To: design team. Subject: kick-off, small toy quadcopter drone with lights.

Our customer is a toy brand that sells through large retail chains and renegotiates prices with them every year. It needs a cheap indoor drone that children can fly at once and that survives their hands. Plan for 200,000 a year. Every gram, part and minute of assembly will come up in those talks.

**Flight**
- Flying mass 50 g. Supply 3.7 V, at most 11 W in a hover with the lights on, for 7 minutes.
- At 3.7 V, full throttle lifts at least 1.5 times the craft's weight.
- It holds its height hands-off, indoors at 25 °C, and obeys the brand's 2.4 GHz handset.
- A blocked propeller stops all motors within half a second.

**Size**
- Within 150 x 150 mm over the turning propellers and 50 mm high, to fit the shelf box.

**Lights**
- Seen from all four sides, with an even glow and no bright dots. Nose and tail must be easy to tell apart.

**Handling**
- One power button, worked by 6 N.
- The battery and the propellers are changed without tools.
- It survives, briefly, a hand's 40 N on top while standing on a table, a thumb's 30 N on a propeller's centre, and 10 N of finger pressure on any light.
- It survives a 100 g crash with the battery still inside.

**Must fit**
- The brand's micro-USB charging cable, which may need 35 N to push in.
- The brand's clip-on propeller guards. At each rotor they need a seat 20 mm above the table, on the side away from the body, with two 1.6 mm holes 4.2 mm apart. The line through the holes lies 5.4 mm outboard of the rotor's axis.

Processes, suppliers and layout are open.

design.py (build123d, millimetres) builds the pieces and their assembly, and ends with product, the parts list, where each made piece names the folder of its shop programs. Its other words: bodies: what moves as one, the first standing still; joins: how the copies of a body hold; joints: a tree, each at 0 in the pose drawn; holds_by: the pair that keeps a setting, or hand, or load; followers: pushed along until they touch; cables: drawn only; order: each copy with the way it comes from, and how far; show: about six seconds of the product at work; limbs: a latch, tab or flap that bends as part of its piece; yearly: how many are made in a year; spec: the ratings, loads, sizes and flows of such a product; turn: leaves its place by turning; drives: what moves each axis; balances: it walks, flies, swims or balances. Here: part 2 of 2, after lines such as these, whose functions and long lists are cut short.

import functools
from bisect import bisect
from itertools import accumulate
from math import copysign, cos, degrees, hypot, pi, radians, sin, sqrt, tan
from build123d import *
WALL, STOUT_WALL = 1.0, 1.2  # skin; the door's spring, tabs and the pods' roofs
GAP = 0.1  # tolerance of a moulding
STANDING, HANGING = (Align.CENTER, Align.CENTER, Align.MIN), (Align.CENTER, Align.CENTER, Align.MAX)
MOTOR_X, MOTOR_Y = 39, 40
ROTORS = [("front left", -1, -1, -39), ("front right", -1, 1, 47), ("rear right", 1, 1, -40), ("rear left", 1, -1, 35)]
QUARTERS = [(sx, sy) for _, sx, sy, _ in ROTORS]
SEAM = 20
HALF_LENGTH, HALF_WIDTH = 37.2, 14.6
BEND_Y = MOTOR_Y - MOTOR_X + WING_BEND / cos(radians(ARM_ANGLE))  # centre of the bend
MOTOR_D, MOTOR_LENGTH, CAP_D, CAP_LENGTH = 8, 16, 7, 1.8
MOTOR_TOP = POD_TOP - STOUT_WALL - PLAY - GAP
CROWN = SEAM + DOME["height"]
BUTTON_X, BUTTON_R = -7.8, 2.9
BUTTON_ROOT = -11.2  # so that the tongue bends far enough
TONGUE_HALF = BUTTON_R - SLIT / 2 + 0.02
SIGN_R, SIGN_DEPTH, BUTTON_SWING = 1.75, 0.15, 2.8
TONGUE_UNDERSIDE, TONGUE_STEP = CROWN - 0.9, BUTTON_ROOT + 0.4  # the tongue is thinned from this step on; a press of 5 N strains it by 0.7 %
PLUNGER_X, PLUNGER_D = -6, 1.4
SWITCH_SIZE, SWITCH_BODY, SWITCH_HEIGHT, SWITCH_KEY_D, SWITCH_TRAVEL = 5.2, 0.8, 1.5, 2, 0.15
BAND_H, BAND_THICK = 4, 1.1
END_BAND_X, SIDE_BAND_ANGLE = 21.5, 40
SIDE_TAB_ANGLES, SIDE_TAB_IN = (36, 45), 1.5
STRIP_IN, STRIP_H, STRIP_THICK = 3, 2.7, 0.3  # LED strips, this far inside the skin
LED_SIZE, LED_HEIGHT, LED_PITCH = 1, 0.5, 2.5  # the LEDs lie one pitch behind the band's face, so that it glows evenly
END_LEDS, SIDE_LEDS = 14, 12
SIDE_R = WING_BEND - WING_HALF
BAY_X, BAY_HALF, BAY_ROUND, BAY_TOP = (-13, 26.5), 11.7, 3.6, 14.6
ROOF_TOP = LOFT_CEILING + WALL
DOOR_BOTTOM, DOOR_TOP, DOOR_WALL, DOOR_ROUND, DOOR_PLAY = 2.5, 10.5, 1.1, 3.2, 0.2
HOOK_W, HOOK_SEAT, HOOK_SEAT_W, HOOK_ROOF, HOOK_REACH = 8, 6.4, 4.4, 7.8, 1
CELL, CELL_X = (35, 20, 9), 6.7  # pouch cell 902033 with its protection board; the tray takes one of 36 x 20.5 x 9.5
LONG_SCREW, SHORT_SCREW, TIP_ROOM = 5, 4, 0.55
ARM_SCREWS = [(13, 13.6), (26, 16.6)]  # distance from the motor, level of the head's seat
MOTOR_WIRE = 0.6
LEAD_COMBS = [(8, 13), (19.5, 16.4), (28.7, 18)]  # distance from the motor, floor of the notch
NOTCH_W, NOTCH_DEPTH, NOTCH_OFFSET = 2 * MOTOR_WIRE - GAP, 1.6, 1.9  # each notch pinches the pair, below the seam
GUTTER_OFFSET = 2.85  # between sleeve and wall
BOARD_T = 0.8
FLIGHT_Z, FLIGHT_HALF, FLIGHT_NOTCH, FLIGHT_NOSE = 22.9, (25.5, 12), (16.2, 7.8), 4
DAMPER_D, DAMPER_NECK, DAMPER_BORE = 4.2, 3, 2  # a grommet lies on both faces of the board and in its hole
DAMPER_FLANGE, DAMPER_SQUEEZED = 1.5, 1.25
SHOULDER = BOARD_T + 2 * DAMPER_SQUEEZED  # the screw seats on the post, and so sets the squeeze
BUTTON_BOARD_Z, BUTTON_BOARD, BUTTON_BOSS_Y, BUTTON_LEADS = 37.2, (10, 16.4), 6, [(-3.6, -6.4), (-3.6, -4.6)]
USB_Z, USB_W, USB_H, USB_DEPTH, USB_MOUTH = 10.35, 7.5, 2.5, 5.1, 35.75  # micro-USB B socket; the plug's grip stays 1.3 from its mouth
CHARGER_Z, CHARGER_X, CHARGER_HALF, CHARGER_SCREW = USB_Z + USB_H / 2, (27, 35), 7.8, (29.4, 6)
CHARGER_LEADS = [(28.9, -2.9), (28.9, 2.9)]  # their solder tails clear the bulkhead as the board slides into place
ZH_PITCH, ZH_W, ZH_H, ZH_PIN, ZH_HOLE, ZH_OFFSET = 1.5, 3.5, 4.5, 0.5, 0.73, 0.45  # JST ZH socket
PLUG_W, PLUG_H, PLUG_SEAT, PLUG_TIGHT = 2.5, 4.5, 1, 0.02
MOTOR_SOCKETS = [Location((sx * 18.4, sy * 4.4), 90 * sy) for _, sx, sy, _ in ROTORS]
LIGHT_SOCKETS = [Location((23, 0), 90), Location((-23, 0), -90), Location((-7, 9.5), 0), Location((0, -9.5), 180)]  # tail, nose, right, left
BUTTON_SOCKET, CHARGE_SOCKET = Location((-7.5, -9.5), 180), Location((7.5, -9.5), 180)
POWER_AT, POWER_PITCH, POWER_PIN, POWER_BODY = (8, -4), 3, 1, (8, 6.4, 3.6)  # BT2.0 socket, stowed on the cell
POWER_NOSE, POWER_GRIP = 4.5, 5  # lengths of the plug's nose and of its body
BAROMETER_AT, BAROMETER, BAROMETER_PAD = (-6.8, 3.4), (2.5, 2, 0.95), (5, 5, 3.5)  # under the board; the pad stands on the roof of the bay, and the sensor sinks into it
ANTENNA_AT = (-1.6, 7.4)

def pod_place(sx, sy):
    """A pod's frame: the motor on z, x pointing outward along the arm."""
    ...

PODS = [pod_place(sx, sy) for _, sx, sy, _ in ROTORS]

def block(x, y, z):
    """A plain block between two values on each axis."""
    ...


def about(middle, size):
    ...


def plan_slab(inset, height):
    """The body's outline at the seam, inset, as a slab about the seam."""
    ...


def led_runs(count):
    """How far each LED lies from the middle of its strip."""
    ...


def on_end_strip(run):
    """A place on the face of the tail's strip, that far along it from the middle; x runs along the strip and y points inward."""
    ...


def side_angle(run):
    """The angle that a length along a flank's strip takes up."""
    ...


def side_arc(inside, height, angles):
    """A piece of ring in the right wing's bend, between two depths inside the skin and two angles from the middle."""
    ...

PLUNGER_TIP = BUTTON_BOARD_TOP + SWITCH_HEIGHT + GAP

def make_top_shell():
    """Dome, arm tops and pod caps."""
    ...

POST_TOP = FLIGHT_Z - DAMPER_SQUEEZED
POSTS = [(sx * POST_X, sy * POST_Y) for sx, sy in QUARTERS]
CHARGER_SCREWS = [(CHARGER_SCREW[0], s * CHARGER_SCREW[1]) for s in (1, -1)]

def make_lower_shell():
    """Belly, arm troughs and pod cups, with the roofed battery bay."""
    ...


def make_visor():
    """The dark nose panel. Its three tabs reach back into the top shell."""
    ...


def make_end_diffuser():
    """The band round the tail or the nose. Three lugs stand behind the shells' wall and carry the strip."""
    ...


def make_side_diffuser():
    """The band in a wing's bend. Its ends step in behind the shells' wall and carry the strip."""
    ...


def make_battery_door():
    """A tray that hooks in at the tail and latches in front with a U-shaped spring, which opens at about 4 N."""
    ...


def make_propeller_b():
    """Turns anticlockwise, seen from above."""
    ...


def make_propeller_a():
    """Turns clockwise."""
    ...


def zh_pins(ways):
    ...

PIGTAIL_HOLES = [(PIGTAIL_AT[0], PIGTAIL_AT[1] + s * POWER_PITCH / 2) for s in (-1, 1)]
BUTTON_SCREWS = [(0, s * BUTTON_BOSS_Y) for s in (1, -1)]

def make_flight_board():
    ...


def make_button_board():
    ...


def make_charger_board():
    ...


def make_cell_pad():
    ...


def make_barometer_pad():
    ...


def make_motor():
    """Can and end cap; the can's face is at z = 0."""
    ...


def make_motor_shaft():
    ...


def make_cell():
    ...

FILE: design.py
def make_end_strip():
    with BuildPart() as part:
        add(plan_slab(STRIP_IN, STRIP_H))
        add(plan_slab(STRIP_IN + STRIP_THICK, BAND_H), mode=Mode.SUBTRACT)
        split(bisect_by=Plane.YZ.offset(END_BAND_X + GAP))
        with Locations(*(on_end_strip(run) for run in led_runs(END_LEDS))), Locations((0, STRIP_THICK / 2)):
            Box(LED_SIZE, LED_HEIGHT + STRIP_THICK / 2, LED_SIZE, align=(Align.CENTER, Align.MAX, Align.CENTER))
    return part.part


def make_side_strip():
    with BuildPart() as part:
        add(side_arc((STRIP_IN, STRIP_IN + STRIP_THICK), STRIP_H, (-SIDE_TAB_ANGLES[1], SIDE_TAB_ANGLES[1])))
        for run in led_runs(SIDE_LEDS):
            add(side_arc((STRIP_IN - LED_HEIGHT, STRIP_IN), LED_SIZE, about(side_angle(run), side_angle(LED_SIZE))))
    return part.part


def make_socket(ways):
    """JST ZH top-entry socket; the slot in its wall takes the plug's key."""
    with BuildPart() as part:
        Box((ways + 1) * ZH_PITCH, ZH_W, ZH_H, align=STANDING)
        with Locations((0, 0, PLUG_SEAT)):
            Box(ways * ZH_PITCH + 0.6, PLUG_W, ZH_H, align=STANDING, mode=Mode.SUBTRACT)
            Box(1, ZH_W, ZH_H, align=(Align.CENTER, Align.MAX, Align.MIN), mode=Mode.SUBTRACT)
        with Locations(*zh_pins(ways)):
            Cylinder(ZH_PIN / 2, 2.7, align=HANGING)
    return part.part


def make_plug(ways):
    with BuildPart() as part:
        with Locations((0, 0, PLUG_SEAT)):
            Box(ways * ZH_PITCH + 0.6 + PLUG_TIGHT, PLUG_W + PLUG_TIGHT, PLUG_H, align=STANDING)
            Box(0.9, ZH_W / 2, PLUG_H, align=(Align.CENTER, Align.MAX, Align.MIN))
    return part.part


def power_nose(length, tight=0.0):
    """The keyed nose of the cell's plug, which points to +x, with the sleeves for the socket's two pins."""
    with BuildPart() as part:
        with BuildSketch(Plane.YZ.shift_origin((0, 0, POWER_BODY[2] / 2))) as section:
            Rectangle(POWER_BODY[1] - 1.2 + tight, POWER_BODY[2] - 1.2 + tight)
            fillet(section.vertices().group_by(Axis.Y)[0], 1.1)
            with GridLocations(POWER_PITCH, 0, 2, 1):
                Circle((POWER_PIN - tight) / 2, mode=Mode.SUBTRACT)
        extrude(amount=length)
    return part.part


def power_housing(start, end):
    """Smooth nylon, closed all round the contacts."""
    with BuildPart() as part:
        add(block((start, end), about(0, POWER_BODY[1]), (0, POWER_BODY[2])))
        fillet(part.edges().filter_by(Axis.X), 0.8)
    return part.part


def make_power_socket():
    """BT2.0 socket for a lead; its mouth is at x = 0."""
    with BuildPart() as part:
        add(power_housing(0, POWER_BODY[0]))
        add(power_nose(POWER_NOSE + 0.5), mode=Mode.SUBTRACT)
    return part.part


def make_power_plug():
    with BuildPart() as part:
        add(power_nose(POWER_NOSE, tight=PLUG_TIGHT))
        add(power_housing(-POWER_GRIP, 0))
    return part.part


def make_usb_socket():
    """Micro-USB B: its mouth is at x = 0, and takes the 6.85 x 1.8 plug."""
    with BuildPart() as part:
        with BuildSketch(Plane.YZ) as shell:
            Rectangle(USB_W, USB_H)
            chamfer(shell.vertices().group_by(Axis.Y)[0], 0.8)
        extrude(amount=-USB_DEPTH)
        with BuildSketch(Plane.YZ) as mouth:
            Rectangle(6.9, 1.85)
            chamfer(mouth.vertices().group_by(Axis.Y)[0], 0.65)
            with Locations((0, -0.25)):
                Rectangle(5, 0.6, mode=Mode.SUBTRACT)
        extrude(amount=-3.5, mode=Mode.SUBTRACT)
    return part.part


def make_barometer():
    with BuildPart() as part:
        Box(*BAROMETER, align=STANDING)
    return part.part


def make_switch():
    with BuildPart() as part:
        Box(SWITCH_SIZE, SWITCH_SIZE, SWITCH_BODY, align=STANDING)
        chamfer(part.edges().filter_by(Axis.Z), 0.9)
        with Locations((0, 0, SWITCH_BODY)):
            Hole(SWITCH_KEY_D / 2 + 0.03, 0.5)
    return part.part


def make_switch_key():
    with BuildPart() as part:
        with Locations((0, 0, SWITCH_HEIGHT)):
            Cylinder(SWITCH_KEY_D / 2, SWITCH_HEIGHT - SWITCH_BODY + 0.5 - SWITCH_TRAVEL, align=HANGING)
    return part.part


def make_screw(length):
    """Pan head 1.4 mm screw for plastics, with a cross recess."""
    with BuildPart() as part:
        Cylinder(1.35, 1.16, align=STANDING)
        fillet(part.edges().sort_by(Axis.Z)[-1], 0.5)
        with BuildSketch(Plane.XZ):
            Polygon((0, 0), (0, -length), (0.15, -length), (0.7, 1.1 - length), (0.7, 0), align=None)
        revolve(axis=Axis.Z)
        with Locations((0, 0, 0.5)), PolarLocations(0, 2, angular_range=180):
            Box(1.5, 0.35, 1, align=STANDING, mode=Mode.SUBTRACT)
    return part.part


def make_shoulder_screw():
    """1.4 mm screw for plastics, with a plain shoulder under a wide head."""
    with BuildPart() as part:
        add(make_screw(SHOULDER + SHORT_SCREW))
        Cylinder(DAMPER_D / 2 - GAP, 0.4, align=STANDING)
        Cylinder(DAMPER_BORE / 2, SHOULDER, align=HANGING)
    return part.part


def make_damper():
    """Grommet, with the middle of its groove on z = 0."""
    with BuildPart() as part:
        Cylinder(DAMPER_D / 2, BOARD_T + 2 * DAMPER_FLANGE)
        chamfer(part.edges().filter_by(GeomType.CIRCLE), 0.5)
        with BuildSketch():
            Circle(DAMPER_D)
            Circle(DAMPER_NECK / 2, mode=Mode.SUBTRACT)
        extrude(amount=BOARD_T / 2, both=True, mode=Mode.SUBTRACT)
        Hole(DAMPER_BORE / 2)
    return part.part


# ======== Assembly

FLIGHT_TOP = FLIGHT_Z + BOARD_T
ON_BOARD = Pos(0, 0, FLIGHT_TOP)
BUTTON_PLACE = Pos(PLUNGER_X, 0, BUTTON_BOARD_Z)
POWER_PLACE = Location((*POWER_AT, BAY_TOP), 180)
CELL_Z = BAY_TOP - CELL[2]
FLIPPED, HALF_TURNS = Rot(180, 0, 0), [Rot(0, 0, 0), Rot(0, 0, 180)]
ROTOR_PLACES = [Location((sx * MOTOR_X, sy * MOTOR_Y, 0), angle) for _, sx, sy, angle in ROTORS]


# ======== Wiring

SIGNAL_WIRE, CELL_WIRE = 0.4, 1.1
PLUG_TOP = FLIGHT_TOP + PLUG_SEAT + PLUG_H


def wire(diameter, colour, points, first, last):
    """A lead through points; first and last are its directions at the ends."""
    points = [Vector(p) for p in points]
    ways = [Vector(first), *((b - a).normalized() + (c - b).normalized() for a, b, c in zip(points, points[1:], points[2:])), Vector(last)]
    through = [["airframe", [round(v, 2) for v in p], [round(v, 2) for v in w.normalized()]] for p, w in zip(points, ways)]
    return {"d": diameter, "finish": colour + " plastic", "through": through}


def plug_way(place, ways, k):
    """Where lead k leaves a plug."""
    return (Pos(0, 0, PLUG_TOP) * place * Pos(zh_pins(ways)[k][0], 0)).position


def in_arm(distance, inward, z):
    """A point in the rear right arm."""
    return (pod_place(1, 1) * Pos(-distance, -inward, z)).position


def motor_lead(sx, sy, s, colour):
    """From the face of the motor's end cap through the duct, along the arm by combs and gutters, and over into its plug; s picks one of the pair."""
    end, apart = MOTOR_SOCKETS[2].position + Vector(0, -s * ZH_PITCH / 2, PLUG_TOP), s * MOTOR_WIRE / 2
    duct = [in_arm(distance, apart, z) for distance, z in ((0.2, MOTOR_TOP - MOTOR_LENGTH), (1.8, 3.8), (3.8, 5.1), (4.5, 6.6), (5.4, 10.6))]
    combs = [in_arm(distance, NOTCH_OFFSET + apart, floor + NOTCH_DEPTH / 2) for distance, floor in LEAD_COMBS]
    gutters = [in_arm(distance, GUTTER_OFFSET, seat + WALL + rise + apart) for (distance, seat), rise in zip(ARM_SCREWS, (0.7, 1.2))]
    way = [*duct, in_arm(6.6, NOTCH_OFFSET + apart, 13), combs[0], in_arm(10.2, 2.4 + apart, 15), gutters[0], combs[1], gutters[1], combs[2],
           (16 + apart, 15.4 - apart, 19.4), (16 + apart, 12.6, 20.3), (17.6 + apart, 10.8, 22.7), (end.X + apart, 10.4, PLUG_TOP), (end.X, 7.4 - 0.2 * s, PLUG_TOP + 3.1 + 0.5 * s), end]
    return wire(MOTOR_WIRE, colour, [(sx * x, sy * y, z) for x, y, z in way], (-sx, -sy, -2), (0, 0, -1))


def light_lead(band, k, colour):
    """Each strip comes with its own lead and plug; the lead rises from the strip's back."""
    end, behind = plug_way(LIGHT_SOCKETS[band], 3, k), STRIP_IN + STRIP_THICK + SIGNAL_WIRE / 2
    if band < 2:
        out = Vector(copysign(1, end.X), 0)
        start = Vector(out.X * (HALF_LENGTH - behind - GAP), end.Y, SEAM)
        way = [start, start - out * 2 + (0, 0, 5), end + out * 4 + (0, 0, 2.5), end]
    else:
        out = Vector(0, copysign(1, end.Y))
        start = Vector(end.X, out.Y * (BEND_Y - sqrt((SIDE_R + behind) ** 2 - end.X ** 2)), SEAM)
        way = [start, (end.X, out.Y * (FLIGHT_HALF[1] + 0.6), FLIGHT_TOP), end + out * 3, end + out * 1.5 + (0, 0, 1.5), end]
    return wire(SIGNAL_WIRE, colour, way, (0, 0, 1), (0, 0, -1))


def button_lead(k, colour):
    """With a loop of slack, so that it can be plugged in before the shells close."""
    start, end = plug_way(BUTTON_SOCKET, 2, k), (BUTTON_PLACE * Pos(BUTTON_LEADS[k])).position
    way = [start, start + (2.5, 1.5, 2.6), (5 + k, -3, 31.5), (0, 5 + k, 32), (-8 - k, 2 + k, 32.5), end + (0, 1, -3), end]
    return wire(SIGNAL_WIRE, colour, way, (0, 0, 1), (0, 0, 1))


def charge_lead(k, colour):
    start, end = plug_way(CHARGE_SOCKET, 2, k), Vector(*CHARGER_LEADS[k], CHARGER_Z + BOARD_T)
    return wire(MOTOR_WIRE, colour, [start, start + (2.5, 1, 3.2 + 0.7 * k), (20, 9 * k - 5, 34.5), end + (0, 0, 15), end], (0, 0, 1), (0, 0, -1))


def power_way(x, k):
    """Where lead k leaves the cell's plug or socket, at x along them."""
    return (POWER_PLACE * Pos(x, (k - 0.5) * POWER_PITCH, POWER_BODY[2] / 2)).position


def cell_lead(k, colour):
    end = power_way(-POWER_GRIP, k)
    start = Vector(CELL_X + CELL[0] / 2 - 2, end.Y, BAY_TOP)
    return wire(CELL_WIRE, colour, [start, (start.X - 3.5, end.Y, end.Z), end], (-2, 0, 3), (-1, 0, 0))


def pigtail(k, colour):
    """From the flight board down through the roof, and in one loop round the loft to the socket."""
    (x, y), end = PIGTAIL_HOLES[k], power_way(POWER_BODY[0], k)
    bend, radius, turn = 3.6, (3.5, 5.7)[k], BAY_X[0] + 6.5
    loop = [(turn - radius * sin(radians(a)), end.Y + radius * (1 + cos(radians(a))), end.Z) for a in range(0, 181, 30)]
    return wire(CELL_WIRE, colour, [(x, y, FLIGHT_Z), (x, y, end.Z + bend), (x - bend, y + 0.5, end.Z), *loop, end], (0, 0, -1), (1, 0, 0))


def antenna():
    """A quarter wave at 2.4 GHz."""
    x, y = ANTENNA_AT
    return wire(MOTOR_WIRE, "white", [(x, y, FLIGHT_TOP), (x + 1, y - 1, 32), (x + 8, y - 5, 36), (x + 17, y - 8, 35)], (0, 0, 1), (1, -0.3, -0.2))


if __name__ == "__main__":
    motor, shaft, long_screw, short_screw, damper = make_motor(), make_motor_shaft(), make_screw(LONG_SCREW), make_screw(SHORT_SCREW), make_damper()
    end_strip, side_strip, socket, plug, shoulder_screw = make_end_strip(), make_side_strip(), make_socket(2), make_plug(2), make_shoulder_screw()
    light_socket, light_plug = make_socket(3), make_plug(3)
    assembly = Compound(children=[
        Location() * make_lower_shell(),  # Lower shell-1
        Location() * make_top_shell(),  # Top shell-1
        Location() * make_visor(),  # Visor-1
        Location() * make_battery_door(),  # Battery door-1
        *[turn * make_end_diffuser() for turn in HALF_TURNS],  # End diffuser
        *[turn * make_side_diffuser() for turn in HALF_TURNS],  # Side diffuser
        *[turn * end_strip for turn in HALF_TURNS],  # End LED strip
        *[turn * side_strip for turn in HALF_TURNS],  # Side LED strip
        *[place * Pos(0, 0, MOTOR_TOP) * motor for place in PODS],  # Motor
        *[place * Pos(0, 0, MOTOR_TOP) * shaft for place in ROTOR_PLACES],  # Motor shaft
        *[place * make_propeller_a() for place in ROTOR_PLACES[0::2]],  # Propeller A
        *[place * make_propeller_b() for place in ROTOR_PLACES[1::2]],  # Propeller B
        Pos(0, 0, FLIGHT_Z) * make_flight_board(),  # Flight board-1
        *[Pos(*at, FLIGHT_Z + BOARD_T / 2) * damper for at in POSTS],  # Board damper
        *[Pos(*at, POST_TOP + SHOULDER) * shoulder_screw for at in POSTS],  # Flight board screw
        Pos(*BAROMETER_AT, FLIGHT_Z) * FLIPPED * make_barometer(),  # Barometer-1
        Pos(*BAROMETER_AT, ROOF_TOP) * make_barometer_pad(),  # Barometer pad-1
        *[ON_BOARD * place * socket for place in MOTOR_SOCKETS],  # Motor socket
        *[ON_BOARD * place * plug for place in MOTOR_SOCKETS],  # Motor plug
        *[ON_BOARD * place * light_socket for place in LIGHT_SOCKETS],  # Light socket
        *[ON_BOARD * place * light_plug for place in LIGHT_SOCKETS],  # Light plug
        ON_BOARD * BUTTON_SOCKET * socket,  # Button socket-1
        ON_BOARD * BUTTON_SOCKET * plug,  # Button plug-1
        ON_BOARD * CHARGE_SOCKET * socket,  # Charge socket-1
        ON_BOARD * CHARGE_SOCKET * plug,  # Charge plug-1
        POWER_PLACE * make_power_socket(),  # Power socket-1
        POWER_PLACE * make_power_plug(),  # Power plug-1
        BUTTON_PLACE * make_button_board(),  # Button board-1
        BUTTON_PLACE * Pos(0, 0, BOARD_T) * make_switch(),  # Power switch-1
        BUTTON_PLACE * Pos(0, 0, BOARD_T) * make_switch_key(),  # Power switch key-1
        *[BUTTON_PLACE * Pos(at) * FLIPPED * short_screw for at in BUTTON_SCREWS],  # Button board screw
        Pos(0, 0, CHARGER_Z) * make_charger_board(),  # Charger board-1
        Pos(USB_MOUTH, 0, USB_Z) * make_usb_socket(),  # USB socket-1
        *[Pos(*at, CHARGER_Z + BOARD_T) * short_screw for at in CHARGER_SCREWS],  # Charger board screw
        Pos(CELL_X, 0, CELL_Z) * make_cell(),  # Cell-1
        Pos(CELL_X, 0, DOOR_BOTTOM + DOOR_WALL) * make_cell_pad(),  # Cell pad-1
        *[place * Pos(-distance, 0, seat) * FLIPPED * long_screw for distance, seat in ARM_SCREWS for place in PODS],  # Shell screw
    ])


def copies(name, count=4):
    return [f"{name}-{k + 1}" for k in range(count)]


def put(names, way=(0, 0, 1), travel=30):
    return {"put": [names] if isinstance(names, str) else names, "from": list(way), "travel": travel}


def moulded(folder, material, finish):
    return {"folder": folder, "material": material, "finish": finish}


def bought(name, finish, material, grams):
    return {"bought": name, "finish": finish, "material": material, "grams": grams}


MOTOR_NAME = "coreless brushed DC motor 816, 3.7 V, 11000 rpm/V, 0.8 ohm, 1.2 A rated, 1 mm shaft in sintered bushes"
SWITCH_NAME = "short-travel tactile switch 5.2 x 5.2 x 1.5, 1 N, travel 0.15 mm, 12 V 50 mA"
STRIP_NAME = "flexible LED strip 2.7 mm with its lead, {} addressable RGB LEDs 1010 at 2.5 mm, 3.7 V 0.2 W"
ZH_WAYS = {"Motor": 2, "Light": 3, "Button": 2, "Charge": 2}
PROPELLERS = ["Propeller A-1", "Propeller B-1", "Propeller A-2", "Propeller B-2"]
SOCKETS, PLUGS = ([*copies("Motor " + kind), *copies("Light " + kind), f"Button {kind}-1", f"Charge {kind}-1"] for kind in ("socket", "plug"))
BANDS = [(f"{where} diffuser-{k}", f"{where} LED strip-{k}") for where in ("End", "Side") for k in (1, 2)]
BELOW, LIGHT_COLOURS = (0, 0, -1), ("black", "green", "red")

product = {
    "name": "Toy quadcopter with light bands",
    "yearly": 200000,
    "pieces": {
        "Lower shell": moulded("lower_shell", "ABS", "white plastic"),
        "Top shell": moulded("top_shell", "ABS", "white plastic"),
        "Visor": moulded("visor", "ABS", "black plastic"),
        "Battery door": moulded("battery_door", "ABS", "white plastic"),
        "End diffuser": moulded("end_diffuser", "PC", "#ffe9fb plastic"),
        "Side diffuser": moulded("side_diffuser", "PC", "#ffe9fb plastic"),
        "Propeller A": moulded("propeller_a", "PA6", "#1c1c20 plastic"),
        "Propeller B": moulded("propeller_b", "PA6", "#1c1c20 plastic"),
        "Flight board": {"folder": "flight_board", "material": "FR4", "finish": "green plastic"},
        "Button board": {"folder": "button_board", "material": "FR4", "finish": "green plastic"},
        "Charger board": {"folder": "charger_board", "material": "FR4", "finish": "green plastic"},
        "Cell pad": {"folder": "cell_pad", "material": "foam", "finish": "black foam"},
        "Barometer pad": {"folder": "barometer_pad", "material": "foam", "finish": "black foam"},
        "Motor": bought(MOTOR_NAME, "steel", "steel", 3.48),
        "Motor shaft": bought(MOTOR_NAME, "steel", "steel", 0.12),
        "Cell": bought("LiPo pouch cell 902033, 3.7 V 450 mAh 25C, 35 long with its protection board, 10 A cut-off and thermistor", "aluminium", "aluminium", 11.5),
        "End LED strip": bought(STRIP_NAME.format(END_LEDS), "white plastic", "plastic", 0.1),
        "Side LED strip": bought(STRIP_NAME.format(SIDE_LEDS), "white plastic", "plastic", 0.1),
        **{use + " socket": bought(f"JST ZH socket B{ways}B-ZR, {ways}-pin, 2 A", "ivory plastic", "PA6", 0.04 * ways) for use, ways in ZH_WAYS.items()},
        **{use + " plug": bought(f"JST ZH plug ZHR-{ways}, {ways}-pin, keyed, 2 A", "ivory plastic", "PA6", 0.03 * ways) for use, ways in ZH_WAYS.items()},
        "Power socket": bought("BT2.0 socket on a 40 mm pigtail, 2-pin, 9 A", "white plastic", "PA6", 0.3),
        "Power plug": bought("BT2.0 plug, 2-pin, keyed, 9 A", "white plastic", "PA6", 0.3),
        "USB socket": bought("micro-USB B socket Molex 47346, 5 V 1.8 A", "steel", "steel", 0.2),
        "Barometer": bought("pressure sensor BMP280, LGA-8, 3.3 V", "steel", "steel", 0.01),
        "Power switch": bought(SWITCH_NAME, "steel", "steel", 0.06),
        "Power switch key": bought(SWITCH_NAME, "brass", "brass", 0.01),
        # on four of these the board, about 4 g, rings at 160 Hz, half the rotors' 315 Hz in a hover
        "Board damper": bought(f"silicone gel damping grommet, bore {DAMPER_BORE}, for a {DAMPER_NECK} mm hole, 1 N/mm", "blue rubber", "silicone", 0.04),
        "Shell screw": {"bought": f"TAPPING 1.4x{LONG_SCREW}"},
        "Flight board screw": {
            **bought(f"thread-forming shoulder screw 1.4 x {SHORT_SCREW}, shoulder {DAMPER_BORE} x {SHOULDER:.1f}", "zinc steel", "steel", 0.13),
            "threads": [{"male": True, "d": 1.4, "pitch": -0.63, "from": [0, 0, -SHOULDER], "to": [0, 0, -SHOULDER - SHORT_SCREW]}]},
        "Button board screw": {"bought": f"TAPPING 1.4x{SHORT_SCREW}"},
        "Charger board screw": {"bought": f"TAPPING 1.4x{SHORT_SCREW}"},
    },
    "bodies": {
        "airframe": ["Lower shell-1"],
        **{name + " rotor": [shaft, propeller] for (name, *_), shaft, propeller in zip(ROTORS, copies("Motor shaft"), PROPELLERS)},
        "switch key": ["Power switch key-1"],
    },
    "joins": [
        ["Top shell-1", "Lower shell-1", "snap"],
        ["Visor-1", "Top shell-1", "snap"],
        ["Battery door-1", "Lower shell-1", "snap"],
        ["Cell pad-1", "Battery door-1", "glue"],
        ["Barometer pad-1", "Lower shell-1", "glue"],  # only its underside is adhesive; its dry, open top lies on the sensor's port
        ["Power socket-1", "Cell-1", "rests"],  # the loft's walls and roof keep it there
        *([motor, "Lower shell-1", "press"] for motor in copies("Motor")),  # in four crush ribs; the top shell's ring and roof hold its other end
        *([shaft, propeller, "press"] for shaft, propeller in zip(copies("Motor shaft"), PROPELLERS)),
        *([strip, diffuser, "glue"] for diffuser, strip in BANDS),
        *([socket, "Flight board-1", "solder"] for socket in [*SOCKETS, "Barometer-1"]),
        # the plugs hold by their sprung contacts and friction locks, and pull out by hand
        *([plug, socket, "press"] for plug, socket in zip([*PLUGS, "Power plug-1"], [*SOCKETS, "Power socket-1"])),
        ["Power switch-1", "Button board-1", "solder"],
        ["USB socket-1", "Charger board-1", "solder"],
    ],
    "joints": [
        # a positive turn is the way that gives lift
        *({"name": name, "type": "hinge", "on": "airframe", "moves": name + " rotor", "at": [sx * MOTOR_X, sy * MOTOR_Y, MOTOR_TOP], "axis": [0, 0, -sx * sy]}
          for name, sx, sy, _ in ROTORS),
        {"name": "switch", "type": "slide", "on": "airframe", "moves": "switch key", "at": [PLUNGER_X, 0, PLUNGER_TIP], "axis": BELOW, "range": [0, SWITCH_TRAVEL],
         "holds_by": ["Power switch key-1", "Power switch-1"]},  # by the switch's own snap dome
    ],
    "limbs": [
        {"name": "power button", "of": "Top shell-1", "box": [[BUTTON_ROOT, -TONGUE_HALF, PLUNGER_TIP - GAP], [BUTTON_X + TONGUE_HALF, TONGUE_HALF, CROWN + 1]],
         "at": [BUTTON_ROOT, 0, (CROWN + TONGUE_UNDERSIDE) / 2], "axis": [0, 1, 0], "range": [0, BUTTON_SWING]},
    ],
    "followers": [{"joint": "switch", "between": ["Power switch key-1", "power button"], "toward": -1}],
    # Direct drive. The motor gives 0.87 mN m an ampere above its idle 0.06 A, and has 0.9 ohm with its leads and switch; the propeller lifts 20 g for 1 mN m at 22,000 rpm.
    # Hover, 59 g with the wiring: 18,900 rpm, 0.74 mN m, 0.91 A, 2.5 V.
    # Full throttle at 3.7 V: 25,200 rpm, 1.31 mN m, 1.6 A, 105 g from all four, 1.8 times the weight; at 3.5 V still 96 g, 1.6 times.
    # Rated is at 1.2 A, peak at the controller's limit of 2 A, and speed is with the propeller on.
    "drives": [{"joint": name, "by": [motor, shaft], "rated": 0.00095, "peak": 0.0016, "speed": 25200 * 6}
               for (name, *_), motor, shaft in zip(ROTORS, copies("Motor"), copies("Motor shaft"))],
    "balances": True,
    # Rails:  VBAT 3.7 V from the cell (11 A, cut-off at 10 A): 3 A hovering, 6.6 A at full throttle and 8.3 A at the motors' peak,
    #         by the BT2.0 plug (9 A) and a pigtail of two thin-wall AWG22 leads to J1 of the flight board, and through the shunt R18.
    #         +3V3 from its regulator U5, 60 mA, for controller, receiver, inertial sensor, barometer and the shunt's amplifier U6, all on that board.
    #         VBUS 5 V 0.3 A from the USB socket to the charger board, whose output reaches VBAT by the charge lead at J11.
    # Motors: front left, front right, rear right, rear left at J2 to J5 (2 A), each by two AWG28 leads, switched by Q1 to Q4 (5 A) with flyback diodes.
    #         Their pulses are staggered, so that the shunt shows each motor's current. The controller holds each to 2 A;
    #         a blocked rotor, which would draw 4.1 A, stays at that limit, and after 0.2 s of it all four are switched off.
    # Lights: tail, nose, right, left at J6 to J9, 0.055 A each; Q5 drives Q6, which switches their supply; each strip has its own lead for supply, data and return.
    # Button: J10. It enables U5, which the controller then holds on; a long press lets go, and all gates fall. No brakes, no encoders.
    "cables": [
        *(motor_lead(sx, sy, s, colour) for sx, sy in QUARTERS for s, colour in zip((1, -1), ("red", "blue") if sx == sy else ("white", "black"))),
        *(light_lead(band, k, colour) for band in range(len(BANDS)) for k, colour in enumerate(LIGHT_COLOURS)),
        *(lead(k, colour) for lead in (button_lead, charge_lead, cell_lead, pigtail) for k, colour in enumerate(("red", "black"))),
        antenna(),
    ],
    "order": [
        put("Lower shell-1"),
        *(put([motor, shaft]) for motor, shaft in zip(copies("Motor"), copies("Motor shaft"))),
        {"group": "charger", "steps": [put("Charger board-1"), put("USB socket-1", BELOW, 10)]},
        {"put": ["@charger"], "path": [[-0.7, 0, 0], [0, 0, 30]]},
        put(copies("Charger board screw", 2)),
        put("Barometer pad-1"),
        {"group": "flight controller", "steps": [
            put("Flight board-1"), put(SOCKETS, travel=10), put("Barometer-1", BELOW, 10), put(copies("Board damper"), travel=10)]},
        put("@flight controller"),
        put(copies("Flight board screw")),
        *(step for k, (diffuser, strip) in enumerate(BANDS) for step in (
            {"group": f"light {k + 1}", "steps": [put(diffuser), put(strip, travel=10)]}, put(f"@light {k + 1}"))),
        put(PLUGS, travel=10),
        {"group": "canopy", "steps": [
            put("Top shell-1"),
            put("Visor-1", (-1, 0, 0), 15),
            {"group": "button", "steps": [put("Button board-1"), put(["Power switch-1", "Power switch key-1"], travel=10)]},
            put("@button", BELOW),
            put(copies("Button board screw", 2), BELOW)]},
        put("@canopy", travel=40),
        put(copies("Shell screw", 8), BELOW, 20),
        put(PROPELLERS, travel=15),
        # the socket, which was fed through the roof with the flight board, hangs out of the bay on its pigtail and is plugged there
        {"group": "door", "steps": [
            put("Battery door-1"), put("Cell pad-1", travel=15), put("Cell-1", travel=15), put("Power socket-1", travel=10), put("Power plug-1", (1, 0, 0), 6)]},
        {"put": ["@door"], "turn": {"at": [BAY_X[1], 0, HOOK_SEAT], "axis": [0, -1, 0], "angle": 16}, "path": [[-1.6, 0, -0.3], [0, 0, -20]]},
    ],
    "show": [
        {"move": {"power button": BUTTON_SWING}, "seconds": 0.4},
        {"move": {"power button": 0}, "seconds": 0.3},
        {"light": True, "seconds": 0.8},
        {"move": {name: 720 for name, *_ in ROTORS}, "seconds": 1.5, "steady": True},
        {"move": {name: 4320 for name, *_ in ROTORS}, "seconds": 3, "steady": True},
    ],
    "spec": {
        "grams": 50,
        "volts": 3.7,
        "watts": 11,  # hovering
        "run_hours": 0.12,
        "loads": [
            {"on": "Top shell-1", "newtons": 40, "way": [0, 0, -1], "at": [8, 0, CROWN]},  # a hand on the crown, briefly; the arms then give 2.5 mm and the belly meets the floor
            {"on": "Propeller A-1", "newtons": 0.3, "way": [0, 0, 1]},  # full thrust on a full cell
            # a thumb presses on the propeller's hub, not on its blades, and the hub hands this straight to the shaft and the motor
            {"on": "Motor-1", "newtons": 30, "way": [0, 0, -1], "at": [-MOTOR_X, -MOTOR_Y, MOTOR_TOP]},
            {"on": "USB socket-1", "newtons": 35, "way": [-1, 0, 0], "at": [USB_MOUTH, 0, USB_Z]},  # the most that a micro-USB plug may need
            {"on": "Cell-1", "newtons": 12, "way": [0, 0, -1], "at": [CELL_X, 0, CELL_Z]},  # its own weight in a crash of 100 g
        ],
    },
}
